Our next rack server takes two plug-in mains power supplies, fitted from the rear aisle. Technicians must be able to change either one while the server runs on the other.

1. Output: 750 W at 12 V, shared between two units, plus 2 A at 12 V whenever mains is present. After a mains failure, full output lasts 10 ms.
2. Mains: 100 to 240 V ±10 %, 50 or 60 Hz, through our standard C13 cords, whose connector body is 22 mm wide.
3. The metal bay is 87 mm wide and 40.6 mm high, and 200 mm deep from the chassis's rear face to the floor of the socket's slot. Nothing may stand more than 35 mm out of that face.
4. The socket takes a 1.6 mm board edge: 2 x 32 contacts at 2.54 mm, slot 83.82 mm wide and 8 mm deep, centred in the bay, its middle 5.8 mm above the bay's floor.
5. The bay's right wall, seen from the aisle, has a retaining window 10 mm long and 20 mm high. Its near edge is 11 mm behind the rear face, its middle 19 mm above the floor.
6. Swapping takes no tools and at most 25 N to release. The unit must not release with its cord in. Whatever the hand presses to release it is wine red.
7. A retained unit withstands a hand pull of 150 N.
8. Air enters from the server at 35 °C and leaves to the aisle, at most 25 K warmer.
9. No opening passes a 6 mm ball. Mains and output circuits stay 6.4 mm apart along surfaces.
10. The case is earthed, and also touches the bay's roof electrically.
11. The aisle side shows whether the unit is delivering power.
12. Mass: 1.1 kg at most.
13. Volume: 500,000 a year. Factory cost: 45 dollars, with at most 6 for the enclosure and the parts worked by hand.

# The design

**What the brief works out to**

1. **Load cases.** 750 W at 12 V is 62.5 A. I estimate 90 W of loss at full load. With 24 W on the standby output, the worst input current is 864 W / 90 V = 9.6 A against a C14 inlet's 10 A, too close to settle on an estimate. The mechanical cases are a 150 N pull on a retained unit and a thumb on the release.

**Riding through 10 ms**

2. **A 410 V bus.** Rectified 90 V mains peaks at 127 V. I estimate that full load draws 820 W from the storage capacitor, or 8.2 J in 10 ms. Letting 127 V sag to 100 V would need 2 x 8.2 J / (127² − 100²) = 2.7 mF. A boost stage charges 390 µF to 410 V instead, in one capacitor of 25 x 50 mm. A bus of 390 V would last only 9.5 ms with a capacitor 20 % low, and ripple can take 1.6 ms of that. The boost controller shuts off at 435 V, as the capacitor is rated 450. A resonant half bridge follows, with a 16:1 transformer: 410 / 2 / 16 = 12.8 V, which its controller brings down to 12 V by running above resonance. A separate standby converter runs whenever mains is present. One card-edge contact is short, so it makes last and breaks first and switches the main output.

**A 40 mm fan in a 40.6 mm bay**

3. **The fan takes the full height.** With 1 mm sheet above and below, a 40 mm fan needs 42 mm. I notch the floor and cover around it. The case is 38.1 high and the fan stands 1.9 above it. Removing 90 W at a 25 K rise takes 90 / (1.2 x 1000 x 25) = 3.0 l/s; the chosen 40 x 28 fan gives 11.3 l/s free. Air enters through 48 holes of 5 mm, about 1,190 mm², and leaves through a wire guard.

**Sharing the aisle face**

4. **The inlet stands upright.** Fan and lamp strip use the first 53.3 of 86.3 mm. A flat inlet flange, 30.5 wide, would leave 1.5 mm to the right wall for the release. Upright it is 24 wide. It slides into a notch and the cover's lip shuts it in, without screws, which helps the 6-dollar limit.

**Cord first, then release**

5. **One spring strip is the latch.** Only 6.3 mm lies between the inlet's flange and the right wall. A sliding bolt would need a guide and a coil spring there. A 0.8 mm leaf of hardened 420 stainless, riveted inside the wall, carries two teeth standing 2 mm proud. With the case hard over to the left, 1.3 mm still catches.
6. **The cord blocks the pad.** The pad's inner face is 11 mm from the inlet's axis, exactly half the connector. With the cord out, the pad moves toward the handle. Bending the leaf 3.4 mm at the teeth, preload included, takes about 6 x 129,700 x 3.4 / (39.5² x 170.5) = 10 N.

**A handle in the air stream**

7. **A thin loop across the fan's hub.** It is 5.2 mm high, so it covers little of the outlet, and leaves 37.7 x 19 mm for two fingers. It is PA6-GF30, with pockets on both faces. The right foot is its weakest place: 75 N x 6.1 mm / 8.2 mm³ = 56 MPa. The same 75 N would put about 310 MPa into the 1 mm lamp strip behind it, which could stay bent. So the foot's screw holds in a 2 mm steel angle behind the strip, riveted to the floor: 75 N x 9.6 mm / 4.13 mm³ = 174 MPa, against a yield of 250.

**A case that opens for the board**

8. **Two folded pieces of 1 mm galvanised steel.** The case weighs about 0.4 kg. Sheet of 1.5 would add 0.2 kg and use up the mass limit. Aluminium would save about 0.26 kg, which the brief doesn't need, at a higher sheet price.
9. **A low left wall.** The board must pass the right wall's screw flange. It comes down 7.5 mm to the left, with its underside at 14.5, over a 13 mm wall, then moves right and down.
10. **Polycarbonate film.** The board's edges are 1.4 and 1.8 mm from the walls, too close for mains, so 0.25 film lines the base. Another film lies under the cover.

**Heat and earth**

11. **Two finned sinks along the air stream.** The primary sink takes 3 + 15 + 9 + 4 + 4 = 35 W. I estimate it at 90 °C, to be tested.
12. **Two earthing springs.** They stand 3.1 above the cover, and the bay's roof is 2.5 above it, so they press by 0.6. The inlet's earth goes to a stud in the floor.

**Making 500,000 a year**

- Base, cover, latch leaf, foot angle, earthing springs: progressive dies. The case has bend reliefs, and tapped collars in the base; the angle is tapped too. The leaf is hardened after forming.
- Handle and pad: injection moulded, with draft, even walls and slides for cross holes.
- Guard: two legs and two rings of 1.2 wire, formed, resistance welded at their crossings and plated.
- Sinks: extruded 6063, sawn, drilled and tapped.
- Films and labels: steel-rule dies.
- Boards: FR4, six layers of heavy copper for the main board, four for the two upright boards.
- Bought: fan, inlet, lamp, semiconductors, wound parts, capacitors, clips, gasket and fasteners. The inlet's data contacts stay unconnected.

**Assembly**

1. Rivet the foot angle to the floor. Clinch the standoffs and earth stud; rivet the inlet wall and leaf to the right wall.
2. Screw the power devices to their sinks and push on the lead clips. Fill and solder the boards; glue the heavy parts.
3. Slide in the film, stick on the gasket, and fasten the earth lug.
4. Bring the board under the flange and screw it down. Slide the wired inlet into its notch.
5. Thread the lamp's wires through its hole, snap it in, then fit the plug housing, which is wider than the hole.
6. Fit fan and guard with the same four screws. Clip the fan's and the lamp's leads to the sinks; these leads have reinforced insulation because they pass mains parts.
7. Fit handle and pad.
8. Clip the springs to the cover, stick in its film, and screw it on. Test and label.

**Check against the brief**

1. Output: 62.5 A and sharing to be tested; the standby transformer is rated 2.5 A. Hold-up: not yet shown. From 410 down to 320 V the capacitor gives 390 µF x (410² − 320²) / 2 = 12.8 J, or 12.8 J / 820 W = 15.6 ms. A capacitor 20 % low leaves 12.5 ms, ripple on the bus takes 1.6 ms of it, and 10.9 ms remain; with the bus also 1 % low, 10.3 ms. That is too thin a margin for an estimated 820 W: the draw must be measured, and if 10 ms isn't reached, a longer capacitor fitted and the filter choke before its vent moved to make room.
2. Mains and cord: the cord fits. The boost stage covers the top of the range, as 264 V peaks at 373 V, below the 410 V bus. The current is to be tested: 9.6 A at worst rests on an estimated loss, and the inlet is rated 10 A.
3. Bay: met. The body is 86.3 wide, the fan 40.0 high, and the handle reaches 30.5 mm out. The handle's left screw head stands 1.4 outside the case, but in front of the bay.
4. Socket: met, edge 83.5 wide, middle at 5.8.
5. Window: met, with 0.5 mm of play along the bay.
6. Release: met by calculation, about 10 N, no tools, red pad. The lock depends on the cord: a clearly narrower connector would no longer block the pad.
7. 150 N pull: to be tested. I calculate 56 MPa in the handle, 174 MPa in the foot angle and 24 MPa in the leaf's rivets, and the pull turns the leaf outward, against its wall. The weak spot is the 1 mm floor under the angle: it takes over a moment of 0.8 N m, and the test must show that it doesn't stay bent. If it does, the angle needs a wider foot. The angle and its two rivets add to the cost of the 6-dollar enclosure.
8. Air: to be tested. I expect 3.8 l/s and a 20 K rise.
9. Openings: met, 5 mm at most. Insulation: 6.4 mm is the rule for every copper layer, to be tested. Between nets on the mains side, spacing falls to 1.8 mm across one resistor and 1.9 mm at the standby chip. Each of these gaps must be bridged in a fault test at full mains voltage; if anything burns, that place needs a part with wider spacing.
10. Earth: met by layout; resistance to be tested.
11. Lamp: green, on the aisle side. That it lights only while the main output delivers isn't shown; its circuit is to be checked and tested.
12. Mass: met, 0.91 kg.
13. Cost: not costed; both limits need priced parts lists before release. Steel sheet, the screwless inlet and the one-piece latch serve it.

One more open point: the bulk capacitor has 5.7 mm free before its vent and lies 5.5 mm from the warm rectifier sink. Its temperature at full load must be measured, and its life worked out from that.

I won't release the design until the two narrow gaps have passed their fault test and the other open points are closed.

design.py (build123d, millimetres) builds the pieces and their assembly, and ends with product, the parts list, where each made piece names the folder of its shop programs. Its other words: bodies: what moves as one, the first standing still; joins: how the copies of a body hold; joints: a tree, each at 0 in the pose drawn; stops: copies that meet at the end of a range; cables: drawn only; order: each copy with the way it comes from, and how far; show: about six seconds of the product at work; part_of: the larger machine; limbs: a latch, tab or flap that bends as part of its piece; yearly: how many are made in a year; spec: the ratings, loads, sizes and flows of such a product; tools: tool points with their payload. Part 1 of 2:

FILE: design.py
"""Hot-swap server power supply, mains to 12 V, 750 W. The origin is the case's front left lower corner."""
import math

from build123d import *


# Case
W, L, H = 86.3, 190.5, 38.1
T = 1  # sheet
K = 2 * T  # outside radius of a bend
RELIEF, RELIEF_DEEP = 1.2, 0.6  # slots beside the bends
LAP = 0.02  # between the inlet wall's tabs and the right wall
MID = 19  # height of inlet and latch
RECESS = 4  # the inlet wall stands behind the fan's face
STRIP_RIGHT = 53.3  # right edge of the lamp strip
SEAM = 33  # top of the inlet wall
LOW_WALL = 13  # inner left wall behind the fan; the board comes in over it
FLANGE, LOBE = 4, 3.6  # screw flange of the right wall
LIP_X, LIP_H = (38, 68), 3.5  # lip under the ground blade of the card edge
COLLAR = 1  # height of the tapped M3 collars
SINK_D, SINK_HOLE = 4.8, 3.6  # countersinks of the case screws
RIVET_D, RIVET_HEAD, RIVET_HOLE = 2, 3.2, 2.1
WALL_RIVETS = [(10.5, 6.5), (10.5, 30.4)]  # y, z
LEAF_RIVETS = [(50.5, MID + 1.5), (65.5, MID - 1.5)]
SIDE_SCREWS = [(16, 9), (184, 9)]  # y, z in the left wall
PANEL, PANEL_AT, PANEL_DEEP = (69.5, 105), (39.5, 118.5), 0.4  # sunk label panel
LABEL, LABEL_AT, LABEL_T = (60.5, 98), (35.5, 119), 0.1
WARNING, WARNING_Z = 7, 4.4  # side of the triangular label
KEY_SLOT, KEY_AT = (3, 5), (48, 184)
VENT, VENT_PITCH, VENTS, VENT_Z = 5, 6.5, (12, 4), 21.6  # rear grille
GRILLE_FOOT = 7.6
FILM = 0.25  # liners
LINER_Y = (31, 178)
GASKET = 3  # fills the step between the lamp strip and the inlet

# Fan: the 40 mm frame, holes on a square of 32
FAN, FAN_DEEP, FAN_PITCH, FAN_BORE, HUB = 40, 28, 32, 38, 21
FAN_X, FAN_Z = 25, FAN / 2
NOTCH_LEFT, NOTCH_RIGHT, NOTCH_END = FAN_X - FAN / 2 - 0.4, FAN_X + FAN / 2 + 0.4, T + FAN_DEEP + 0.7
FAN_SCREWS = [(FAN_X + a * FAN_PITCH / 2, FAN_Z + b * FAN_PITCH / 2) for a in (-1, 1) for b in (-1, 1)]
WIRE, RINGS, EYE, NECK, VEE = 1.2, (15, 10.7), 2.7, 1.8, 6  # guard: the wire and its centre-line radii
EYE_SWEEP = 296
NECK_SWEEP = math.degrees(math.acos(NECK / (NECK + EYE)))
SPOKE = FAN_PITCH / math.sqrt(2) - VEE - (NECK + EYE) * math.sin(math.radians(NECK_SWEEP))
LAMP_X, LAMP_Z, LAMP_HOLE = (NOTCH_RIGHT + STRIP_RIGHT) / 2, 30, 5.2
TOP_SCREWS = [(81, 11), (81, 90), (81, 183), (LAMP_X, 5.8)]

# Earthing springs
SPRING_T, SPRING_GAP, SPRING_W, SPRING_X = 0.1, 0.9, 6, (FAN_X - 9, FAN_X + 9)
SPRING_PROUD = 1.2  # above the fan, so that a roof which clears the fan presses them
SPRING_CREST, SPRING_L = 7.5, 15.5  # from the cover's edge
SPRING_SLOT = (SPRING_W + 0.8, 3)  # in the cover, for the tip

# Handle
HANDLE_Z, HANDLE_T, HANDLE_OUT, HANDLE_BAR, HANDLE_R = 17.7, 5.2, 30.5, 6.8, 14
HANDLE_WALL, HANDLE_RIB = 1.8, 1.2
LUG_Y, LUG_Z, LUG_L, TAB_H, TAB_OUT = -6, 23.2, 7.2, 6.2, 9.5  # left fixing
FOOT_Z, FOOT_T = 11.6, 3.4  # right fixing
LUG_PILOT, FOOT_HOLE = 2.4, 3.2
ANGLE_X, ANGLE_T, ANGLE_UP, ANGLE_END = (45.6, 51.8), 2, 15.2, 20  # steel angle behind the lamp strip, between fan and gasket
FOOT_X = sum(ANGLE_X) / 2  # right screw
ANGLE_RIVETS = [(FOOT_X, 12.5), (FOOT_X, 17)]  # x, y; behind the screw tab, so that a tool reaches them from above

# Inlet: IEC 60320 C14
INLET_X, INLET_FLANGE, INLET_BODY, INLET_DEEP = 67, (24, 30.5, 3), (19.6, 27.8), 16
INLET_MOUTH, INLET_FLOOR = (16.3, 24.25), 14
BLADE_PITCH, EARTH_OFF, TAG = 14, 4, 7
EARTH_AT, EARTH_STUD, WASHER_T = (54, 26), (4, 8), 0.5  # earth stud and its ring terminal
RING_TERMINAL_HOLE = 4.3  # hole in the ring
RING_TERMINAL_B = 8  # ring's outer diameter
RING_TERMINAL_T = 0.75  # ring thickness
RING_TERMINAL_F = 7  # from the stud's axis to the sleeve
RING_TERMINAL_H = 10  # sleeve length
RING_TERMINAL_BARREL = 3.3  # barrel's outer diameter; its bore is BARREL - 2 T
RING_TERMINAL_BARRELL = 4.8  # barrel length
RING_TERMINAL_SLEEVE = 4.3  # sleeve diameter before crimping

# Latch
LEAF_T, LEAF_H, LEAF_END, LEAF_ROOT, LEAF_PLAY = 0.8, 15.2, 70, 46, 0.4
LEAF_X = W - T - LEAF_T  # its inner face
TOOTH_Y, TOOTH_LAND, TOOTH_OUT = (11, 20), 2, 2
RAMP_FOOT = W - 0.5  # the ramps begin inside the wall
RAMP_AT_BEND = TOOTH_Y[1] - (TOOTH_Y[1] - TOOTH_Y[0] - TOOTH_LAND) * (LEAF_X + K - RAMP_FOOT) / (W + TOOTH_OUT - RAMP_FOOT)
JOG_Y, JOG_R = -4.5, 1.6
TONGUE_H, TONGUE_L = 12, 19
BARB, BARB_Y, BARB_RISE = (3, 10), -18, 4  # long enough to spring down as the pad goes on
PAD_Y, PAD_L, PAD_H, PAD_T, PAD_RIBS = -9, 21, 17.4, 3.6, 11
PLUG_BODY, PAD_LEAD = 22, (0.8, 2)  # the body of a C13 connector passes the pad
TONGUE_X = INLET_X + (PLUG_BODY + PAD_T) / 2
LEAF_TRAVEL = 3.8  # at the inlet wall
LEAF_PRELOAD = 2  # degrees by which the free leaf leans toward the wall
LATCH_ANGLE = math.degrees(math.atan(LEAF_TRAVEL / (LEAF_ROOT - RECESS)))

# Boards and what stands on them
BOARD_X, BOARD_Y, BOARD_Z, BOARD_T = (3.4, 83.5), (32, 199.5), 5, 1.6
EDGE_W, EDGE_Y, EDGE_LEAD = 83.5, 191.6, 1.2  # card edge, for the 83.82 slot of a socket with 2 x 32 contacts at 2.54
DECK = BOARD_Z + BOARD_T
BOARD_SCREWS = [(9, 37), (78, 37), (7, 115.3), (52, 114.5), (9, 184), (74, 184)]
CARD_X, CARD_H = 4.4, 27  # two small boards stand on edge along the left wall
CONTROL_CARD = dict(header="Control header", length=46, middle=158,
                    pins="DRVA DRVB VSB GND TANK STOP RUN ACOK PWM TACH PSON IMON PSOK PRESENT ALARM SCL SDA A2 A1 A0 KP KN")
BOOST_CARD = dict(header="Boost header", length=30, middle=57, pins="PD VCC PGND VSEN LINE HOT BYPASS ACLED BUSLED RTN")
HEADER_PITCH, HEADER_UP, HEADER_OFF = 2, 3, 1.5
SINK_SPINE, SINK_FIN, SINK_GAP, SINK_SLOT, SINK_GAPS = 5, 1, 2.2, 3.4, (4, 3)  # the devices' screws end in the slot; gaps below and above it
SINK_FOOT, SINK_FOOT_X, SINK_FOOT_END = 10.5, -7.5, 7  # solid foot for the screws under a heat sink
DEVICE_Z, DEVICE_T, DEVICE_CRANK = 16.3, 4.6, 6.3
BULK_D, BULK_L = 25, 50
PRIMARY_SINK = dict(at=(50, 34), turn=0, length=74, fins=(-22, 7), devices={"D1": 6.5, "Q1": 18.5, "BR1": 37, "Q2": 55.5, "Q3": 67.5})
RECTIFIER_SINK = dict(at=(39, 188), turn=180, length=45, fins=(-14, 0), devices={"Q4": 6, "Q5": 17, "Q6": 28, "Q7": 39})
MAINS_PADS, MAINS_HOLE, FAN_PLUG, LAMP_PLUG = [(66.5, 38.2), (60, 38.2)], 1.8, (59, 177), (62, 183)
LEADS = {  # lead diameter, and the places of the leads in the order of their numbers
    "Boost diode": (0.9, [(2.6, -2.54), (2.6, 2.54)]),
    **dict.fromkeys(("Boost MOSFET", "Primary MOSFET"), (0.9, [(2.6, -2.54), (DEVICE_CRANK, 0), (2.6, 2.54)])),
    "Rectifier MOSFET": (1.1, [(2.6, -2.54), (DEVICE_CRANK, 0), (2.6, 2.54)]),
    "Bridge rectifier": (1.1, [(2.6, y) for y in (-7.62, -2.54, 2.54, 7.62)]),
    "Filter choke": (1.1, [(x, y) for x in (5, -5) for y in (-4, 4)]),
    "Boost choke": (1.3, [(-5, 5), (5, 5)]),
    "Output choke": (2, [(x, y) for y in (-4, 4) for x in (-4, 0, 4)]),
    "Bulk capacitor": (1.2, [(5, 26), (-5, 26)]),
    "Resonant choke": (1, [(-6, -7), (6, -7)]),
    "Main transformer": (1.8, [(7, -12), (-7, -12), *[(x + d, 12) for x in (-10, 0, 10) for d in (-3, 0, 3)]]),
    "Drive transformer": (0.6, [(-4.5, -6), (-2.3, -6), (2.3, -6), (4.5, -6), (-2.3, 6), (2.3, 6)]),
    "Current transformer": (0.9, [(2, -5), (-2, -5), (-2.4, 5), (0, 5), (2.4, 5)]),
    "Standby transformer": (0.7, [(-5, -7), (-0.8, -7), (3.4, -7), (5.6, -7), (-3, 7), (3, 7)]),
    **{card["header"]: (0.6, [(0, HEADER_PITCH * (k - (n - 1) / 2)) for k in range(n)]) for card in (CONTROL_CARD, BOOST_CARD) for n in [len(card["pins"].split())]},
}


def sink_place(sink):
    return Location((*sink["at"], DECK), (0, 0, sink["turn"]))


def device_place(ref):
    sink = PRIMARY_SINK if ref in PRIMARY_SINK["devices"] else RECTIFIER_SINK
    return sink_place(sink) * Pos(0, sink["devices"][ref])


def sink_feet(sink):
    return [(sink_place(sink) * Pos(SINK_FOOT_X, y)).position for y in (SINK_FOOT_END, sink["length"] - SINK_FOOT_END)]


PARTS = {  # reference on the main board: piece, place
    "D1": ("Boost diode", device_place("D1")),
    "BR1": ("Bridge rectifier", device_place("BR1")),
    "Q1": ("Boost MOSFET", device_place("Q1")),
    **{ref: ("Primary MOSFET", device_place(ref)) for ref in ("Q2", "Q3")},
    **{ref: ("Rectifier MOSFET", device_place(ref)) for ref in RECTIFIER_SINK["devices"]},
    "L1": ("Filter choke", Pos(69.5, 65.6, DECK)),
    "L2": ("Filter choke", Pos(69.5, 85.8, DECK)),  # leaves the bulk capacitor's vent free
    "L3": ("Boost choke", Pos(17.5, 55, DECK) * Rot(Z=-90)),
    "L4": ("Resonant choke", Pos(17, 94, DECK) * Rot(Z=90)),
    "L5": ("Output choke", Pos(20.5, 161, DECK)),
    "C1": ("Bulk capacitor", Pos(71, 122.5, DECK)),
    "T1": ("Main transformer", Pos(27, 126.5, DECK)),
    "T2": ("Standby transformer", Pos(74, 162.5, DECK)),
    "T3": ("Drive transformer", Pos(50.5, 127, DECK)),
    "T4": ("Current transformer", Pos(7.2, 126.7, DECK)),
    **{ref: (card["header"], Pos(CARD_X + BOARD_T + HEADER_OFF, card["middle"], DECK)) for ref, card in (("J3", CONTROL_CARD), ("J5", BOOST_CARD))},
}
SINK_PITCH = SINK_FIN + SINK_GAP
SINK_H = DEVICE_Z + SINK_SLOT / 2 + SINK_FIN + SINK_GAPS[1] * SINK_PITCH
CLIP_BORE, CLIP_WALL, CLIP_W, CLIP_JAW = 5.8, 0.8, 5, 5  # clips on the sinks' top fins hold the fan's and the lamp's leads
CLIP_R = CLIP_BORE / 2 + CLIP_WALL
CLIP_EYE = (CLIP_R + 0.2, 0, CLIP_WALL - CLIP_R)
CLIPS = [*[sink_place(PRIMARY_SINK) * Pos(PRIMARY_SINK["fins"][1], y, SINK_H) for y in (4, 60.5)],
         sink_place(RECTIFIER_SINK) * Pos(RECTIFIER_SINK["fins"][0], 30, SINK_H) * Rot(Z=180)]
X, Y, Z = Vector(1, 0, 0), Vector(0, 1, 0), Vector(0, 0, 1)
UP = (Align.CENTER, Align.CENTER, Align.MIN)
DOWN = (Align.CENTER, Align.CENTER, Align.MAX)


def outline(*corners):
    """A face from its corners; a third number rounds that corner."""
    face = Face(Wire.make_polygon([c[:2] for c in corners]))
    for x, y, r in (c for c in corners if len(c) == 3):
        face = face.fillet_2d(r, [face.vertices().sort_by_distance((x, y, 0))[0]])
    return face if face.normal_at().Z > 0 else -face


def relief(u, v, along, into):
    """Corners of a relief slot that begins at u, v, is crossed along one way and is sunk into the other."""
    steps = [(0, 0), (0, RELIEF_DEEP), (RELIEF, RELIEF_DEEP), (RELIEF, 0)]
    return [(u + a * along[0] + b * into[0], v + a * along[1] + b * into[1], *([0.5] if b else [])) for a, b in steps]


def bend(corner, a, b, length, r=K, t=T):
    """A square bend of outside radius r. Its legs leave the corner along a and b, and it runs along a x b."""
    with BuildPart() as quarter:
        with BuildSketch(Plane(corner, a, a.cross(b))):
            with Locations((r, r)):
                Circle(r)
                Circle(r - t, mode=Mode.SUBTRACT)
            Rectangle(r, r, align=Align.MIN, mode=Mode.INTERSECT)
        extrude(amount=length)
    return quarter.part


def collars(places):
    """Extruded M3 collars; each place lies on the sheet's inner face and looks inward."""
    with Locations(*places):
        Cylinder((3 + T) / 2, COLLAR, align=UP)
        Cylinder(3 / 2, 2 * max(T, COLLAR), mode=Mode.SUBTRACT)


def countersinks(places, d, hole):
    with Locations(*places):
        CounterSinkHole(hole / 2, d / 2, depth=T, counter_sink_angle=90)


FLANGE_COLLARS = [Plane((x, y, H - K), z_dir=-Z).location for x, y in TOP_SCREWS]
SIDE_COLLARS = [Plane((K, y, z), z_dir=X).location for y, z in SIDE_SCREWS]

RIVETS = [Plane((W, y, z), z_dir=X).location for y, z in WALL_RIVETS + LEAF_RIVETS] + [Plane((x, y, 0), z_dir=-Z).location for x, y in ANGLE_RIVETS]
CASE_SCREWS = [Pos(x, y, H) for x, y in TOP_SCREWS] + [Plane((0, y, z), z_dir=-X).location for y, z in SIDE_SCREWS]
INLET_LEFT, INLET_RIGHT = STRIP_RIGHT + RELIEF, W - T - LAP - K  # flat of the inlet wall


def make_base():
    left, right, top, back = T + K, W - K, H - T - K, RECESS + K
    tab = (LUG_Z - TAB_H / 2, LUG_Z + TAB_H / 2)
    ear, ear_foot, ear_top = NOTCH_RIGHT - RELIEF, 0.5, FAN_Z + FAN / 2 - 0.5
    gate = (MID - LEAF_H / 2 - LEAF_PLAY, MID + LEAF_H / 2 + LEAF_PLAY)
    rivet_tabs = [(left + RELIEF_DEEP, gate[0]), (gate[1], SEAM)]
    with BuildPart() as base:
        with BuildSketch():  # floor, notched for the fan
            add(outline((left, left), (NOTCH_LEFT, left, 0.5), (NOTCH_LEFT, T + FAN_DEEP + 0.4, 1), (NOTCH_RIGHT, T + FAN_DEEP + 0.4, 1),
                        (NOTCH_RIGHT, K), (STRIP_RIGHT, K), *relief(STRIP_RIGHT, back, (1, 0), (0, 1))[1:], (right - RELIEF, back),
                        (right - RELIEF, back + RELIEF_DEEP, 0.5), (right, back + RELIEF_DEEP), (right, L), (LIP_X[1] + RELIEF, L, 0.5),
                        *relief(LIP_X[1] + RELIEF, L - K, (-1, 0), (0, -1))[1:], *relief(LIP_X[0], L - K, (-1, 0), (0, -1))[:3],
                        (LIP_X[0] - RELIEF, L, 0.5), (left, L)))
            with Locations(*BOARD_SCREWS):
                Circle(4.2 / 2, mode=Mode.SUBTRACT)
            with Locations(EARTH_AT):
                Circle(EARTH_STUD[0] / 2, mode=Mode.SUBTRACT)
        extrude(amount=T)
        add(bend((W, back + RELIEF_DEEP, 0), -X, Z, L - back - RELIEF_DEEP))
        with BuildSketch(Plane.YZ.offset(W - T)):  # right wall, slotted for the teeth
            add(outline((RECESS, K, 0.5), (L, K), (L, top, 0.5), (RECESS, top, 0.5)))
            with Locations(*[(sum(TOOTH_Y) / 2, MID + s * (LEAF_H - K) / 2) for s in (-1, 1)]):
                RectangleRounded(TOOTH_Y[1] - TOOTH_Y[0] + 2 * LEAF_PLAY, K + 2 * LEAF_PLAY, 0.5, mode=Mode.SUBTRACT)
        extrude(amount=T)
        add(bend((W, back, H - T), -Z, -X, L - K - back))
        with BuildSketch(Plane.XY.offset(H - K)):  # screw flange
            lobes = [c for x, y in TOP_SCREWS[:3] for c in ((W - FLANGE, y - LOBE, 0.5), (x - LOBE, y - LOBE, 3), (x - LOBE, y + LOBE, 3), (W - FLANGE, y + LOBE, 0.5))]
            add(outline((right, back), (W - FLANGE, back, 0.5), *lobes, (W - FLANGE, L - K, 0.5), (right, L - K)))
        extrude(amount=T)
        add(bend((T, left, 0), Z, X, L - left))
        with BuildSketch(Plane.YZ.offset(T)):  # inner left wall with the handle's tab
            add(outline((K, K, 0.5), (L, K), (L, LOW_WALL, 2), (NOTCH_END, LOW_WALL, 2), (NOTCH_END, H - K, 2), (K, H - K),
                        *relief(K, tab[1] + RELIEF, (0, -1), (1, 0))[:3], (-TAB_OUT, tab[1], 2), (-TAB_OUT, tab[0], 2), *relief(K, tab[0], (0, -1), (1, 0))[1:]))
            with Locations((LUG_Y, LUG_Z)):
                Circle(3.1 / 2, mode=Mode.SUBTRACT)
        extrude(amount=T)
        add(bend((T, 0, left), X, Y, tab[0] - RELIEF - left))
        add(bend((T, 0, tab[1] + RELIEF), X, Y, H - K - tab[1] - RELIEF))
        add(bend((NOTCH_RIGHT, 0, 0), Y, Z, STRIP_RIGHT - NOTCH_RIGHT))
        with BuildSketch(Plane.XZ):  # the fan's ears and the lamp strip
            rim = lambda s, up: [(FAN_X + s * 10.4, ear_top if up > 0 else ear_foot, 0.5), (FAN_X + s * 12.4, FAN_Z + up * 13.2, 2), (FAN_X + s * FAN_BORE / 2, FAN_Z + up * 10.5, 3)]
            edge = FAN_X - FAN_BORE / 2
            add(outline((left, left), (left + T, left, 0.5), (left + T, ear_foot, 1), *rim(-1, -1), (edge, tab[0] - RELIEF, 0.5), (left, tab[0] - RELIEF)))
            add(outline((left, H - K), (left + T, H - K, 0.5), (left + T, ear_top, 2), *rim(-1, 1), (edge, tab[1] + RELIEF, 0.5), (left, tab[1] + RELIEF)))
            add(outline((STRIP_RIGHT, K), (STRIP_RIGHT, top), *relief(NOTCH_RIGHT, top, (-1, 0), (0, -1))[:3], (ear, ear_top, 2), *rim(1, 1),
                        *rim(1, -1)[::-1], (ear, ear_foot, 1), *relief(ear, K, (1, 0), (0, 1))[1:]))
            with Locations(*FAN_SCREWS):
                Circle(4.1 / 2, mode=Mode.SUBTRACT)
            with Locations((LAMP_X, LAMP_Z)):
                Circle(LAMP_HOLE / 2, mode=Mode.SUBTRACT)
            with Locations((FOOT_X, FOOT_Z)):
                Circle(FOOT_HOLE / 2, mode=Mode.SUBTRACT)
        extrude(amount=-T)
        add(bend((NOTCH_RIGHT, 0, H - T), -Z, Y, STRIP_RIGHT - NOTCH_RIGHT))
        with BuildSketch(Plane.XY.offset(H - K)):  # screw tab over the lamp
            end = TOP_SCREWS[3][1] + LOBE
            add(outline((NOTCH_RIGHT, K), (STRIP_RIGHT, K), (STRIP_RIGHT, end, 2), (NOTCH_RIGHT, end, 2)))
        extrude(amount=T)
        add(bend((INLET_LEFT, RECESS, 0), Y, Z, right - RELIEF - INLET_LEFT))
        with BuildSketch(Plane.XZ.offset(-RECESS)):  # inlet wall; the edge of its slot stops the leaf
            seat, half, stop = MID - INLET_BODY[1] / 2, INLET_BODY[0] / 2 + 0.1, LEAF_X - LEAF_TRAVEL
            add(outline((INLET_LEFT, K), (INLET_RIGHT, K), (INLET_RIGHT, gate[0]), (stop, gate[0], 0.5), (stop, gate[1], 0.5), (INLET_RIGHT, gate[1]),
                        (INLET_RIGHT, SEAM), (INLET_X + half, SEAM, 0.5), (INLET_X + half, seat, 1), (INLET_X - half, seat, 1), (INLET_X - half, SEAM, 0.5), (INLET_LEFT, SEAM, 0.5)))
        extrude(amount=-T)
        for (low, high), (y, z) in zip(rivet_tabs, WALL_RIVETS):
            add(bend((INLET_RIGHT + K, RECESS, low), Y, -X, high - low))
            with BuildSketch(Plane.YZ.offset(INLET_RIGHT + T)):
                add(outline((back, low), (y + 4, low, 1), (y + 4, high, 1), (back, high)))
                with Locations((y, z)):
                    Circle(RIVET_HOLE / 2, mode=Mode.SUBTRACT)
            extrude(amount=T)
        add(bend((LIP_X[0], L, 0), Z, -Y, LIP_X[1] - LIP_X[0]))
        with BuildSketch(Plane.XZ.offset(-L)):
            add(outline((LIP_X[0], K), (LIP_X[1], K), (LIP_X[1], LIP_H, 0.5), (LIP_X[0], LIP_H, 0.5)))
        extrude(amount=T)
        collars(FLANGE_COLLARS + SIDE_COLLARS)
        countersinks(RIVETS, RIVET_HEAD, RIVET_HOLE)
    return base.part

def make_cover():
    front, back, foot = T + 0.3, RECESS + K, 0.5
    grille = (K + RELIEF, W - T - 0.3)
    with BuildPart() as cover:
        with BuildSketch(Plane.XY.offset(H - T)):
            add(outline((K, front), (NOTCH_LEFT, front, 0.5), (NOTCH_LEFT, NOTCH_END, 1), (NOTCH_RIGHT, NOTCH_END, 1), (NOTCH_RIGHT, front, 0.5),
                        (STRIP_RIGHT, front, 0.5), *relief(STRIP_RIGHT, back, (1, 0), (0, 1))[1:], (grille[1], back), (grille[1], back + RELIEF_DEEP), (W, back + RELIEF_DEEP, 0.5),
                        (W, L - K - RELIEF_DEEP, 0.5), (grille[1], L - K - RELIEF_DEEP), (grille[1], L - K), (grille[0], L - K), (grille[0], L - K - RELIEF_DEEP, 0.5), (K, L - K - RELIEF_DEEP)))
            with Locations(KEY_AT):
                SlotOverall(KEY_SLOT[1], KEY_SLOT[0], rotation=90, mode=Mode.SUBTRACT)
            with Locations(*[(x, NOTCH_END + SPRING_L) for x in SPRING_X]):
                RectangleRounded(*SPRING_SLOT, 0.5, mode=Mode.SUBTRACT)
        extrude(amount=T)
        for z, mode in ((H - T, Mode.ADD), (H, Mode.SUBTRACT)):  # the label's panel
            with BuildSketch(Plane.XY.offset(z - PANEL_DEEP)):
                with Locations(PANEL_AT):
                    RectangleRounded(*PANEL, 2)
            extrude(amount=PANEL_DEEP, taper=-45, mode=mode)
        add(bend((0, front, H), X, -Z, L - K - RELIEF_DEEP - front))
        with BuildSketch(Plane.YZ):
            add(outline((front, foot, 1), (L, foot, 1), (L, H - K, 0.5), (front, H - K)))
        extrude(amount=T)
        add(bend((INLET_LEFT, RECESS, H), -Z, Y, grille[1] - INLET_LEFT))
        with BuildSketch(Plane.XZ.offset(-RECESS)):  # lip that shuts the inlet in
            add(outline((INLET_LEFT, H - K), (INLET_LEFT, SEAM + 0.2, 0.5), (grille[1], SEAM + 0.2, 0.5), (grille[1], H - K)))
        extrude(amount=-T)
        add(bend((grille[0], L, H), -Y, -Z, grille[1] - grille[0]))
        with BuildSketch(Plane.XZ.offset(-L)):
            add(outline((grille[0], H - K), (grille[0], GRILLE_FOOT, 1), (grille[1], GRILLE_FOOT, 1), (grille[1], H - K)))
            with Locations((sum(grille) / 2, VENT_Z)):
                with GridLocations(VENT_PITCH, VENT_PITCH, *VENTS):
                    RectangleRounded(VENT, VENT, 0.5, mode=Mode.SUBTRACT)
        extrude(amount=T)
        countersinks(CASE_SCREWS, SINK_D, SINK_HOLE)
    return cover.part


def make_latch_leaf():
    low, high, k, t, tongue = MID - LEAF_H / 2, MID + LEAF_H / 2, JOG_R + LEAF_T, LEAF_T, TONGUE_X - LEAF_T / 2
    front, rear = TOOTH_Y
    with BuildPart() as leaf:
        with BuildSketch(Plane.YZ.offset(LEAF_X)):
            edge = lambda s: [(front - RELIEF, MID + s * LEAF_H / 2, 0.5), *relief(front - RELIEF, MID + s * (LEAF_H / 2 - K), (1, 0), (0, -s))[1:],
                              *relief(rear, MID + s * (LEAF_H / 2 - K), (1, 0), (0, -s))[:3], (rear + RELIEF, MID + s * LEAF_H / 2, 0.5), (LEAF_END, MID + s * LEAF_H / 2, 2)]
            add(outline((JOG_Y + k, low), *edge(-1), *edge(1)[::-1], (JOG_Y + k, high)))
            with Locations(*LEAF_RIVETS):
                Circle(RIVET_HOLE / 2, mode=Mode.SUBTRACT)
        extrude(amount=t)
        add(bend((LEAF_X, front, low), Z, X, rear - front, t=t))
        add(bend((LEAF_X, front, high), X, -Z, rear - front, t=t))
        with BuildSketch(Plane.XY.offset(low), Plane.XY.offset(high - t)):  # teeth: a square catch and a ramp
            add(outline((LEAF_X + K, front), (W + TOOTH_OUT, front, 0.3), (W + TOOTH_OUT, front + TOOTH_LAND, 0.5), (LEAF_X + K, RAMP_AT_BEND)))
        extrude(amount=t)
        with BuildSketch(Plane.XY.offset(low)):  # the ramps run on into the bends
            add(outline((LEAF_X + K, RAMP_AT_BEND), (LEAF_X + K, rear), (RAMP_FOOT, rear)))
        extrude(amount=LEAF_H, mode=Mode.SUBTRACT)
        add(bend((W - T, JOG_Y, low), Y, -X, LEAF_H, k, t))
        with Locations((tongue + k, JOG_Y, low)):
            Box(W - T - tongue - 2 * k, t, LEAF_H, align=Align.MIN)
        add(bend((tongue, JOG_Y + t, low), -Y, X, LEAF_H, k, t))
        with BuildSketch(Plane.YZ.offset(tongue)):
            side = lambda s: [(JOG_Y - JOG_R, MID + s * LEAF_H / 2), (PAD_Y, MID + s * LEAF_H / 2), (PAD_Y, MID + s * TONGUE_H / 2), (PAD_Y - TONGUE_L, MID + s * TONGUE_H / 2, 1.5)]
            add(outline(*side(-1), *side(1)[::-1]))
        extrude(amount=t)
        rise = BARB[1] * math.sin(math.radians(BARB_RISE))
        for x, mode in ((tongue, Mode.ADD), (tongue + t, Mode.SUBTRACT)):  # lanced barb that keeps the pad on
            with BuildSketch(Plane.XY.offset(MID)):
                add(outline((x, BARB_Y - BARB[1] / 2), (x, BARB_Y + BARB[1] / 2), (x - rise, BARB_Y + BARB[1] / 2)))
            extrude(amount=BARB[0] / 2, both=True, mode=mode)
    return leaf.part


def make_foot_angle():
    """Stands on the floor behind the lamp strip and holds the screw of the handle's right foot."""
    (left, right), r = ANGLE_X, 2 * ANGLE_T
    with BuildPart() as angle:
        with BuildSketch(Plane.XY.offset(T)):
            add(outline((left, T + r), (right, T + r), (right, ANGLE_END, 1), (left, ANGLE_END, 1)))
            with Locations(*ANGLE_RIVETS):
                Circle(RIVET_HOLE / 2, mode=Mode.SUBTRACT)
        extrude(amount=ANGLE_T)
        add(bend((left, T, T), Y, Z, right - left, r, ANGLE_T))
        with BuildSketch(Plane.XZ.offset(-T)):
            add(outline((left, T + r), (right, T + r), (right, ANGLE_UP, 1), (left, ANGLE_UP, 1)))
            with Locations((FOOT_X, FOOT_Z)):
                Circle(3 / 2, mode=Mode.SUBTRACT)
        extrude(amount=-ANGLE_T)
    return angle.part


def pad_pocket():
    with BuildPart() as pocket:
        with BuildSketch(Plane.XZ):
            Rectangle(LEAF_T + 0.4, TONGUE_H + 0.4)
        extrude(amount=TONGUE_L + 0.3, taper=0.55)
    return pocket.part


def make_thumb_pad():
    """Origin: the middle of the pocket's mouth."""
    with BuildPart() as pad:
        with BuildSketch(Plane.YZ):
            add(outline((0, -PAD_H / 2), (0, PAD_H / 2), (-PAD_L, PAD_H / 2, 1), (-PAD_L, -PAD_H / 2, 1)))
        extrude(amount=PAD_T / 2, both=True, taper=1)
        with BuildSketch():
            with Locations((-PAD_T / 2, -PAD_L)):
                add(outline((0, 0), (PAD_LEAD[0], 0), (0, PAD_LEAD[1])))
        extrude(amount=PAD_H / 2, both=True, mode=Mode.SUBTRACT)
        with BuildSketch(Plane.YZ.offset(PAD_T / 2)):  # grip ribs
            with Locations((-PAD_L / 2, 0)):
                with GridLocations(1, (PAD_H - 2) / (PAD_RIBS - 1), 1, PAD_RIBS):
                    Rectangle(PAD_L - 2, 0.9)
        extrude(amount=0.4, taper=20)
        add(pad_pocket(), mode=Mode.SUBTRACT)
        with Locations((-PAD_T / 2, BARB_Y - PAD_Y, 0)):  # window for the barb
            Box(PAD_T, BARB[1] + 0.2, BARB[0] + 0.6, mode=Mode.SUBTRACT)
    return pad.part


def make_handle():
    """z = 0 is the middle of the loop."""
    def loop(inset, end):
        a, b, r = inset, HANDLE_BAR - inset, HANDLE_R
        return outline((K + a, end), (K + a, a - HANDLE_OUT, r - a), (STRIP_RIGHT - a, a - HANDLE_OUT, r - a), (STRIP_RIGHT - a, end),
                       (STRIP_RIGHT - b, end), (STRIP_RIGHT - b, b - HANDLE_OUT, r - b), (K + b, b - HANDLE_OUT, r - b), (K + b, end))

    with BuildPart() as handle:
        with BuildSketch():
            add(loop(0, 0))
        extrude(amount=HANDLE_T / 2, both=True, taper=1.5)
        with BuildSketch(mode=Mode.PRIVATE) as pockets:
            add(loop(HANDLE_WALL, -FOOT_T - 0.2))
            for x, start in ((K + HANDLE_R, 180), (STRIP_RIGHT - HANDLE_R, 270)):
                with Locations((x, HANDLE_R - HANDLE_OUT)):
                    with PolarLocations(HANDLE_R - HANDLE_BAR / 2, 3, start, 90, endpoint=True):
                        Rectangle(HANDLE_BAR, HANDLE_RIB, mode=Mode.SUBTRACT)
            with Locations(((K + STRIP_RIGHT) / 2, HANDLE_BAR / 2 - HANDLE_OUT)):
                with GridLocations((STRIP_RIGHT - K - 2 * HANDLE_R) / 3, 1, 2, 1):
                    Rectangle(HANDLE_RIB, HANDLE_BAR, mode=Mode.SUBTRACT)
            with Locations((STRIP_RIGHT / 2, LUG_Y - TAB_H / 2)):
                Rectangle(STRIP_RIGHT, HANDLE_RIB, mode=Mode.SUBTRACT)
            fillet(pockets.vertices(), 0.5)
        for s in (-1, 1):
            extrude(Pos(Z=s * HANDLE_T / 2) * pockets.sketch, (HANDLE_T - HANDLE_WALL) / 2, dir=(0, 0, -s), mode=Mode.SUBTRACT)
        with BuildSketch(Plane.YZ.offset(K)):  # lug for the left screw
            half, top = TAB_H / 2, LUG_Z + TAB_H / 2 - HANDLE_Z
            add(outline((LUG_Y - half - 0.2, 0), (LUG_Y + half + 0.2, 0), (LUG_Y + half, top, 2), (LUG_Y - half, top, 2)))
        extrude(amount=LUG_L)
        with Locations(Plane((K, LUG_Y, LUG_Z - HANDLE_Z), z_dir=-X)):
            Hole(LUG_PILOT / 2, LUG_L)
        with Locations((K + HANDLE_BAR / 2, LUG_Y, -HANDLE_WALL / 2)):  # cored from below
            Box(HANDLE_BAR - 2 * HANDLE_WALL - 0.4, TAB_H - 2 * HANDLE_RIB, 3, align=UP, mode=Mode.SUBTRACT)
        with BuildSketch(Plane.XZ):  # foot for the right screw
            low, half = FOOT_Z - HANDLE_Z - 3.4, (STRIP_RIGHT - NOTCH_RIGHT) / 2 - 0.1
            add(outline((LAMP_X - half, 0), (LAMP_X - half + 0.2, low, 1), (LAMP_X + half - 0.2, low, 1), (LAMP_X + half, 0)))
            with Locations((FOOT_X, FOOT_Z - HANDLE_Z)):
                Circle(FOOT_HOLE / 2, mode=Mode.SUBTRACT)
        extrude(amount=FOOT_T)
    return handle.part


def make_guard_ring(radius):
    with BuildPart() as ring:
        Torus(radius, WIRE / 2)
    return ring.part


def guard_path():
    """Half a leg, from the middle of its vee to the tip of its eye; the fan's axis is z."""
    with BuildLine() as path:
        run = JernArc((VEE * (math.sqrt(2) - 1), 0), (0, 1), VEE, -45)
        run = PolarLine(run @ 1, SPOKE, 45)
        run = JernArc(run @ 1, run % 1, NECK, -NECK_SWEEP)
        JernArc(run @ 1, run % 1, EYE, EYE_SWEEP)
    return path.wire()


def make_guard_leg():
    path = guard_path()
    with BuildPart() as leg:
        with BuildSketch(Plane(path @ 0, z_dir=path % 0)):
            Circle(WIRE / 2)
        sweep(path=path)
        mirror(about=Plane.XZ)
    return leg.part


def make_earthing_spring():
    """Origin: the middle of the cover's edge, which the fold grips. The arch presses on the bay's roof, and its tip slides in a slot."""
    r, crest = (SPRING_GAP + SPRING_T) / 2, FAN_Z + FAN / 2 + SPRING_PROUD - (H - T / 2)
    with BuildPart() as spring:
        with BuildLine(Plane.YZ):
            FilletPolyline((5, -r), (-r, -r), (-r, r), (2, r), (SPRING_CREST, crest), (SPRING_L, -0.1), radius=4.5 * SPRING_T)
        with BuildSketch(Plane.XZ.offset(-5)):
            with Locations((0, -r)):
                Rectangle(SPRING_W, SPRING_T)
        sweep()
    return spring.part


def make_liner():
    with BuildPart() as liner:
        with BuildSketch(Plane.XZ.offset(-LINER_Y[0])):
            top = H - T - K
            add(outline((K, LOW_WALL + 1), (K, T, 1.25), (W - T, T, 1.25), (W - T, top), (W - T - FILM, top), (W - T - FILM, T + FILM, 1.25 - FILM), (K + FILM, T + FILM, 1.25 - FILM), (K + FILM, LOW_WALL + 1)))
        extrude(amount=LINER_Y[0] - LINER_Y[1])
        with Locations((W - K, 0, MID - LEAF_H / 2 - 1)):  # room for the leaf
            Box(K, LEAF_END + 1, H, align=Align.MIN, mode=Mode.SUBTRACT)
        with Locations(*BOARD_SCREWS[:4]):
            Cylinder(5 / 2, 2 * K, mode=Mode.SUBTRACT)
    return liner.part


def make_cover_liner():
    with BuildPart() as liner:
        with BuildSketch():
            with Locations((K + 1, LINER_Y[0] + 1)):
                RectangleRounded(TOP_SCREWS[0][0] - LOBE - K - 1.4, LINER_Y[1] - LINER_Y[0] - 1, 2, align=Align.MIN)
        extrude(amount=FILM)
    return liner.part


def make_rating_label():
    with BuildPart() as label:
        with BuildSketch():
            RectangleRounded(*LABEL, 1.5)
        extrude(amount=LABEL_T)
    return label.part


def make_warning_label():
    with BuildPart() as label:
        with BuildSketch() as triangle:
            RegularPolygon(WARNING / math.sqrt(3), 3, rotation=90)
            fillet(triangle.vertices(), 0.6)
        extrude(amount=LABEL_T)
    return label.part


def sink_section(sink):
    """Corners of the extrusion: the devices' face is x = 0, the board y = 0. The top three fins may reach over the devices."""
    left, right = sink["fins"]
    slot = (DEVICE_Z - SINK_SLOT / 2, DEVICE_Z + SINK_SLOT / 2)
    gaps = sorted([slot, *[(slot[0] - k * SINK_PITCH, slot[0] - k * SINK_PITCH + SINK_GAP) for k in range(1, SINK_GAPS[0] + 1)],
                   *[(slot[1] + k * SINK_PITCH - SINK_GAP, slot[1] + k * SINK_PITCH) for k in range(1, SINK_GAPS[1] + 1)]])
    gap = lambda tip, root, a, b: [(tip, a, 0.4), (root, a, 0.8), (root, b, 0.8), (tip, b, 0.4)]
    corners = [(0, 0, 0.4), (left, 0, 0.4)]
    for k, (low, high) in enumerate(gaps):
        corners += gap(left, -SINK_SPINE if k else -SINK_FOOT, low, high)
    corners += [(left, SINK_H, 0.4), (right, SINK_H, 0.4)]
    if right:
        eave = gaps[-3][1]
        corners += [*gap(right, 0, *gaps[-1][::-1]), *gap(right, 0, *gaps[-2][::-1]), (right, eave, 0.4), (0, eave, 0.8)]
    return corners


def make_heat_sink(sink):
    with BuildPart() as part:
        with BuildSketch(Plane.XZ):
            add(outline(*sink_section(sink)))
        extrude(amount=-sink["length"])
        with Locations(*[Plane((0, y, DEVICE_Z), z_dir=X) for y in sink["devices"].values()]):
            Hole(3 / 2, SINK_SPINE + 0.5)
        with Locations(*[(SINK_FOOT_X, y, 0) for y in (SINK_FOOT_END, sink["length"] - SINK_FOOT_END)]):
            Hole(3 / 2, SINK_SPINE)
    return part.part


def lead_holes(ref):
    """x, y and drill of each lead of a large part on the main board."""
    piece, place = PARTS[ref]
    d, leads = LEADS[piece]
    return [(*tuple((place * Pos(*lead)).position)[:2], d + 0.3) for lead in leads]


def board_outline():
    (x0, x1), (y0, y1) = BOARD_X, BOARD_Y
    left, right, neck = (W - EDGE_W) / 2, (W + EDGE_W) / 2, EDGE_Y - 2
    return [(x0, y0), (x1, y0), (x1, neck), (right, EDGE_Y), (right, y1 - EDGE_LEAD), (right - EDGE_LEAD, y1),
            (left + EDGE_LEAD, y1), (left, y1 - EDGE_LEAD), (left, EDGE_Y), (x0, neck)]


def make_main_board():
    """The far end is the card edge; its power contacts are joined into blades."""
    screws = BOARD_SCREWS + [(p.X, p.Y) for sink in (PRIMARY_SINK, RECTIFIER_SINK) for p in sink_feet(sink)]
    with BuildPart() as board:
        with BuildSketch():
            add(outline(*board_outline()))
            with Locations(*screws):
                Circle(3.2 / 2, mode=Mode.SUBTRACT)
            with Locations(*MAINS_PADS):
                Circle(MAINS_HOLE / 2, mode=Mode.SUBTRACT)
            for ref in PARTS:
                holes = lead_holes(ref)
                with Locations(*[h[:2] for h in holes]):
                    Circle(holes[0][2] / 2, mode=Mode.SUBTRACT)
        extrude(amount=BOARD_T)
    return board.part


def make_card(card):
    d, leads = LEADS[card["header"]]
    with BuildPart() as board:
        with BuildSketch():
            Rectangle(card["length"], CARD_H, align=Align.MIN)
            with Locations(*[(card["length"] / 2 + y, HEADER_UP) for _, y in leads]):
                Circle((d + 0.3) / 2, mode=Mode.SUBTRACT)
        extrude(amount=BOARD_T)
    return board.part


# Bought parts. Those on the main board stand on z = 0. Wound parts show only their outsides
def leads(piece, top):
    d, places = LEADS[piece]
    with Locations(*[(x, y, -BOARD_T - 1.2) for x, y in places]):
        Cylinder(d / 2, top + BOARD_T + 1.2, align=UP)


def make_power_device(piece, wide=10.2, high=16):
    """An insulated package whose greased back lies on x = 0."""
    foot = DEVICE_Z + 3.4 - high
    with BuildPart() as device:
        with Locations((0, 0, foot)):
            Box(DEVICE_T, wide, high, align=(Align.MIN, Align.CENTER, Align.MIN))
        leads(piece, foot + 0.5)
        if len(LEADS[piece][1]) == 3:  # the middle lead is cranked forward for creepage
            with Locations((DEVICE_T, 0, foot)):
                Box(2 * (DEVICE_CRANK - DEVICE_T + 0.7), 1.3, 0.8)
        with Locations(Plane((0, 0, DEVICE_Z), z_dir=X)):
            Hole(3.2 / 2, DEVICE_T)
    return device.part


def make_toroid(piece, d, wide, turns):
    """A wound ring standing on a small base, its axis along y."""
    with BuildPart() as choke:
        with BuildSketch(Plane.XZ):
            with Locations((0, d / 2 + 0.8)):
                Circle(d / 2 - 0.8)
                with PolarLocations(d / 2 - 1.2, turns):
                    Circle(1.2)
                Circle(d / 5, mode=Mode.SUBTRACT)
        extrude(amount=wide / 2, both=True)
        Box(14, wide, 2, align=UP)
        leads(piece, 1)
    return choke.part


def make_transformer(piece, wide, deep, high):
    """A ferrite core round a taped winding, on a bobbin."""
    with BuildPart() as part:
        Box(wide, deep, 2, align=UP)
        Box(wide, deep * 0.6, high, align=UP)
        with BuildSketch(Plane.XY.offset(2)):
            RectangleRounded(wide * 0.8, deep * 0.92, wide * 0.3)
        extrude(amount=high * 0.85 - 2)
        leads(piece, 1)
    return part.part


def make_bulk_capacitor():
    with BuildPart() as capacitor:
        with Locations((0, 0, BULK_D / 2)):
            Cylinder(BULK_D / 2, BULK_L, rotation=(90, 0, 0))
        fillet(capacitor.edges().filter_by(GeomType.CIRCLE), 1.2)
        leads("Bulk capacitor", BULK_D / 2)
        with Locations(*[(x, y - 0.4, BULK_D / 2) for x, y in LEADS["Bulk capacitor"][1]]):
            Box(1.6, 2.4, 1.6)
    return capacitor.part


def make_header(piece):
    d, places = LEADS[piece]
    with BuildPart() as header:
        Box(2 * HEADER_OFF, len(places) * HEADER_PITCH, HEADER_UP + 1, align=UP)
        leads(piece, 1)
        with Locations(*[Plane((0, y, HEADER_UP), z_dir=-X) for _, y in places]):
            Cylinder(d / 2, HEADER_OFF + BOARD_T + 1, align=UP)
    return header.part


FAN_HOLES = [(x - FAN_X, z - FAN_Z) for x, z in FAN_SCREWS]


def make_fan_frame():
    """The outlet face lies on z = 0, and the frame behind it."""
    with BuildPart() as frame:
        with BuildSketch():
            RectangleRounded(FAN, FAN, 3)
            Circle(FAN_BORE / 2, mode=Mode.SUBTRACT)
            with Locations(*FAN_HOLES):
                Circle(3.5 / 2, mode=Mode.SUBTRACT)
        extrude(amount=-FAN_DEEP)
        with Locations((0, 0, -FAN_DEEP / 2)):
            with PolarLocations(FAN / 2, 4):
                Box(0.8, FAN - 12, FAN_DEEP - 8, mode=Mode.SUBTRACT)
        with BuildSketch(Plane.XY.offset(-LABEL_T)):  # motor base and struts
            Circle(HUB / 2)
            with PolarLocations((HUB + FAN_BORE) / 4, 4, 45):
                Rectangle((FAN_BORE - HUB) / 2 + 1, 1.6)
        extrude(amount=-5)
    return frame.part


def make_fan_rotor():
    low, high = -FAN_DEEP + 1, -5.4
    with BuildPart() as rotor:
        with BuildSketch(Plane.XY.offset(low + 1)):
            with PolarLocations((HUB + FAN_BORE) / 4 - 0.9, 5):
                Rectangle((FAN_BORE - HUB) / 2 + 0.6, 1.6)
        for blade in rotor.pending_faces[:]:
            add(Solid.extrude_linear_with_rotation(blade, (0, 0, 0), (0, 0, high - low - 3), 65))
        with Locations((0, 0, low)):
            Cylinder(HUB / 2, high - low, align=UP)
    return rotor.part


def make_hub_label():
    with BuildPart() as label:
        Cylinder(HUB / 2 - 0.3, LABEL_T, align=DOWN)
    return label.part


BLADES = [(EARTH_OFF / 2, -BLADE_PITCH / 2), (EARTH_OFF / 2, BLADE_PITCH / 2), (-EARTH_OFF / 2, 0)]  # live, neutral, earth

DATA_CONTACTS = [(-INLET_MOUTH[0] / 2, 2.1 * (k - 1.5), z) for k in range(4) for z in (-4.5, -12.5)]

def make_inlet():
    """The flange's back lies on z = 0; the plug comes from +z."""
    a, b = INLET_MOUTH[0] / 2, INLET_MOUTH[1] / 2
    with BuildPart() as inlet:
        with BuildSketch():
            RectangleRounded(*INLET_FLANGE[:2], 1.5)
        extrude(amount=INLET_FLANGE[2])
        with BuildSketch():
            RectangleRounded(*INLET_BODY, 1.2)
        extrude(amount=-INLET_DEEP)
        with Locations((0, 0, -T - 0.2)):  # collar behind the wall
            Box(INLET_BODY[0] + 3, INLET_BODY[1] + 3, 1.2, align=DOWN)
        with BuildSketch(Plane.XY.offset(-INLET_FLOOR)):
            add(outline((a, -b, 2.5), (a, b, 2.5), (5 - a, b, 1), (-a, b - 5, 1), (-a, 5 - b, 1), (5 - a, -b, 1)))
        extrude(amount=INLET_FLOOR + INLET_FLANGE[2], mode=Mode.SUBTRACT)
        chamfer(inlet.faces().sort_by(Axis.Z)[-1].inner_wires()[0].edges(), 0.6)
        with Locations(*[(x, y, -INLET_FLOOR) for x, y in BLADES]):
            Box(4, 2, INLET_DEEP - INLET_FLOOR, align=DOWN, mode=Mode.SUBTRACT)
    return inlet.part


def make_inlet_pin(length):
    with BuildPart() as pin:
        with Locations((0, 0, -INLET_DEEP)):
            Box(4, 2, INLET_DEEP - INLET_FLOOR + length, align=UP)
            Box(4, 0.8, TAG, align=DOWN)
        chamfer(pin.edges().group_by(Axis.Z)[-1], 0.6)
    return pin.part


def make_data_contact():
    with BuildPart() as contact:
        with BuildSketch(Plane.YZ):
            SlotOverall(1.6, 0.9, rotation=90)
        extrude(amount=0.1)
    return contact.part


def make_status_led():
    """The lens sits on z = 0; the barrel snaps through the sheet."""
    with BuildPart() as led:
        with BuildSketch(Plane.XZ):
            r = LAMP_HOLE / 2 - 0.05
            add(outline((0, 2.8), (3.8, 2.8, 2.6), (3.8, 0), (r, 0), (r, -T), (r + 0.35, -T), (r - 0.3, -4), (r - 0.3, -6), (0, -6)))
        revolve(axis=Axis.Z)
        with Locations((-1.27, 0, -6), (1.27, 0, -6)):
            Box(0.5, 0.5, 3, align=DOWN)
    return led.part


def make_pan_screw(d, length, head, high):
    with BuildPart() as screw:
        Cylinder(head / 2, high, align=UP)
        fillet(screw.edges().sort_by(Axis.Z)[-1], high / 2)
        Cylinder(d / 2, length, align=DOWN)
        cross_recess(high, d)
    return screw.part


def cross_recess(z, d):
    with Locations(Pos(Z=z), Pos(Z=z) * Rot(Z=90)):
        Box(d, d / 4, d * 0.4, align=DOWN, mode=Mode.SUBTRACT)


def make_case_screw():
    with BuildPart() as screw:
        Cone(3 / 2, SINK_D / 2, (SINK_D - 3) / 2, align=DOWN)
        Cylinder(3 / 2, 4, align=DOWN)
        cross_recess(0, 2.2)
    return screw.part


def make_rivet(grip):
    with BuildPart() as rivet:
        Cone(RIVET_D / 2, RIVET_HEAD / 2, (RIVET_HEAD - RIVET_D) / 2, align=DOWN)
        Cylinder(RIVET_D / 2, grip, align=DOWN)
        with Locations((0, 0, -grip)):
            Cylinder(RIVET_HEAD / 2, 0.8, align=DOWN)
    return rivet.part


def make_earth_stud():
    with BuildPart() as stud:
        Cylinder(EARTH_STUD[0] / 2, EARTH_STUD[1], align=UP)
        chamfer(stud.edges().sort_by(Axis.Z)[-1], 0.45)
    return stud.part


def make_earth_nut():
    with BuildPart() as nut:
        with BuildSketch():
            RegularPolygon(7 / 2, 6, major_radius=False)
            Circle(EARTH_STUD[0] / 2, mode=Mode.SUBTRACT)
        extrude(amount=3.2)
    return nut.part


def make_lead_clip():
    """Origin: the top edge of the fin that its jaws grip. The leads snap in from the side."""
    x, _, z = CLIP_EYE
    with BuildPart() as clip:
        with BuildSketch(Plane.XZ):
            add(outline((-CLIP_JAW, CLIP_WALL, 0.3), (x, CLIP_WALL), (x, -SINK_FIN - CLIP_WALL), (-CLIP_JAW, -SINK_FIN - CLIP_WALL, 0.3),
                        (-CLIP_JAW, -SINK_FIN), (0, -SINK_FIN), (0, 0), (-CLIP_JAW, 0)))
            with Locations((x, z)):
                Circle(CLIP_R)
                Circle(CLIP_BORE / 2, mode=Mode.SUBTRACT)
                Rectangle(CLIP_BORE, 1.8, align=(Align.MIN, Align.CENTER), mode=Mode.SUBTRACT)
        extrude(amount=CLIP_W / 2, both=True)
    return clip.part


def make_gasket():
    with BuildPart() as gasket:
        Box(GASKET, RECESS - T, H - 3 * K, align=(Align.MAX, Align.MIN, Align.MIN))
    return gasket.part


def make_ring(outside, inside, high):
    """Standoffs and washers."""
    with BuildPart() as ring:
        Cylinder(outside / 2, high, align=UP)
        Hole(inside / 2)
    return ring.part


def make_ring_terminal_terminal():
    with BuildPart() as terminal:
        with BuildSketch():
            Circle(RING_TERMINAL_B / 2)
            with Locations((RING_TERMINAL_F / 2 - 0.1, 0)):
                Rectangle(RING_TERMINAL_F - 0.2, 0.85 * RING_TERMINAL_BARREL)  # the neck, which runs into the barrel
            Circle(RING_TERMINAL_HOLE / 2, mode=Mode.SUBTRACT)
        extrude(amount=RING_TERMINAL_T)
        with BuildSketch(Plane.YZ.offset(RING_TERMINAL_F - 0.8)):
            with Locations((0, RING_TERMINAL_BARREL / 2)):
                Circle(RING_TERMINAL_BARREL / 2)
                Circle(RING_TERMINAL_BARREL / 2 - RING_TERMINAL_T, mode=Mode.SUBTRACT)
        extrude(amount=RING_TERMINAL_BARRELL)
    return terminal.part


def make_ring_terminal_sleeve():
    with BuildPart() as sleeve:
        with BuildSketch(Plane.YZ.offset(RING_TERMINAL_F)):
            with Locations((0, RING_TERMINAL_BARREL / 2)):
                Circle(RING_TERMINAL_SLEEVE / 2)
                Circle(RING_TERMINAL_BARREL / 2 + 0.03, mode=Mode.SUBTRACT)
        extrude(amount=RING_TERMINAL_H)
        fillet(sleeve.edges().filter_by(GeomType.CIRCLE).group_by(Axis.X)[-1].sort_by(SortBy.RADIUS)[-1], 0.2)
    return sleeve.part


def front(x, y, z):
    """A place whose z axis looks at the viewer."""
    return Location((x, y, z), (90, 0, 0))


def card_place(card):
    return Pos(CARD_X, card["middle"] - card["length"] / 2, DECK) * Location(Plane.YZ)


def placed(piece, part):
    return [place * part for name, place in PARTS.values() if name == piece]


if __name__ == "__main__":
    inlet, fan, guard = front(INLET_X, RECESS, MID), front(FAN_X, T, FAN_Z), front(FAN_X, -WIRE / 2, FAN_Z)
    lug, clip = Pos(*EARTH_AT, T + WASHER_T), make_lead_clip()
    standoff, case_screw, leg, spring, contact = make_ring(4.2, 3, BOARD_Z), make_case_screw(), make_guard_leg(), make_earthing_spring(), make_data_contact()
    m3x5, m3x6, m3x8, m3x10 = (make_pan_screw(3, length, 5.6, 2.4) for length in (5, 6, 8, 10))
    fan_screw, pin = make_pan_screw(3.9, 13, 7.4, 3.2), make_inlet_pin(12)
    assembly = Compound(children=[
        Location() * make_base(),  # Base-1
        Location() * make_cover(),  # Cover-1
        Location() * make_latch_leaf(),  # Latch leaf-1
        Location() * make_foot_angle(),  # Foot angle-1
        Pos(TONGUE_X, PAD_Y, MID) * make_thumb_pad(),  # Thumb pad-1
        Pos(0, 0, HANDLE_Z) * make_handle(),  # Handle-1
        *[guard * Rot(Z=a) * leg for a in (0, 180)],  # Guard leg
        guard * Pos(Z=WIRE) * make_guard_ring(RINGS[0]),  # Outer guard ring-1
        guard * Pos(Z=WIRE) * make_guard_ring(RINGS[1]),  # Inner guard ring-1
        *[Pos(x, NOTCH_END, H - T / 2) * spring for x in SPRING_X],  # Earthing spring
        Location() * make_liner(),  # Liner-1
        Pos(Z=H - T - PANEL_DEEP - FILM) * make_cover_liner(),  # Cover liner-1
        Pos(*LABEL_AT, H - PANEL_DEEP) * make_rating_label(),  # Rating label-1
        front(LAMP_X, 0, WARNING_Z) * make_warning_label(),  # Warning label-1
        Pos(Z=BOARD_Z) * make_main_board(),  # Main board-1
        card_place(CONTROL_CARD) * make_card(CONTROL_CARD),  # Control board-1
        card_place(BOOST_CARD) * make_card(BOOST_CARD),  # Boost board-1
        sink_place(PRIMARY_SINK) * make_heat_sink(PRIMARY_SINK),  # Primary heat sink-1
        sink_place(RECTIFIER_SINK) * make_heat_sink(RECTIFIER_SINK),  # Rectifier heat sink-1
        *placed("Boost diode", make_power_device("Boost diode")),  # Boost diode
        *placed("Bridge rectifier", make_power_device("Bridge rectifier", 22, 18.5)),  # Bridge rectifier
        *placed("Boost MOSFET", make_power_device("Boost MOSFET")),  # Boost MOSFET
        *placed("Primary MOSFET", make_power_device("Primary MOSFET")),  # Primary MOSFET
        *placed("Rectifier MOSFET", make_power_device("Rectifier MOSFET")),  # Rectifier MOSFET
        *placed("Filter choke", make_toroid("Filter choke", 22, 12, 20)),  # Filter choke
        *placed("Boost choke", make_toroid("Boost choke", 26, 16, 26)),  # Boost choke
        *placed("Output choke", make_toroid("Output choke", 20, 10.5, 18)),  # Output choke
        *placed("Bulk capacitor", make_bulk_capacitor()),  # Bulk capacitor
        *placed("Resonant choke", make_transformer("Resonant choke", 20, 18, 18)),  # Resonant choke
        *placed("Main transformer", make_transformer("Main transformer", 32, 28, 26)),  # Main transformer
        *placed("Standby transformer", make_transformer("Standby transformer", 16, 20, 25)),  # Standby transformer
        *placed("Drive transformer", make_transformer("Drive transformer", 12, 15, 12)),  # Drive transformer
        *placed("Current transformer", make_transformer("Current transformer", 7, 14, 10)),  # Current transformer
        *placed("Control header", make_header("Control header")),  # Control header
        *placed("Boost header", make_header("Boost header")),  # Boost header
        fan * make_fan_frame(),  # Fan frame-1
        fan * make_fan_rotor(),  # Fan rotor-1
        fan * make_hub_label(),  # Fan hub label-1
        inlet * make_inlet(),  # Inlet-1
        *[inlet * Pos(x, y) * pin for x, y in BLADES[:2]],  # Inlet pin
        inlet * Pos(*BLADES[2]) * make_inlet_pin(15),  # Inlet earth pin-1
        *[inlet * Pos(*at) * contact for at in DATA_CONTACTS],  # Data contact
        front(LAMP_X, 0, LAMP_Z) * make_status_led(),  # Status LED-1
        *[place * make_rivet(2 * T + LAP) for place in RIVETS[:2]],  # Wall rivet
        *[place * make_rivet(T + LEAF_T) for place in RIVETS[2:4]],  # Leaf rivet
        *[place * make_rivet(T + ANGLE_T) for place in RIVETS[4:]],  # Angle rivet
        *[Pos(x, y) * standoff for x, y in BOARD_SCREWS],  # Standoff
        *[Pos(x, y, DECK) * m3x5 for x, y in BOARD_SCREWS],  # Board screw
        *[Location((p.X, p.Y, BOARD_Z), (180, 0, 0)) * m3x6 for s in (PRIMARY_SINK, RECTIFIER_SINK) for p in sink_feet(s)],  # Sink screw
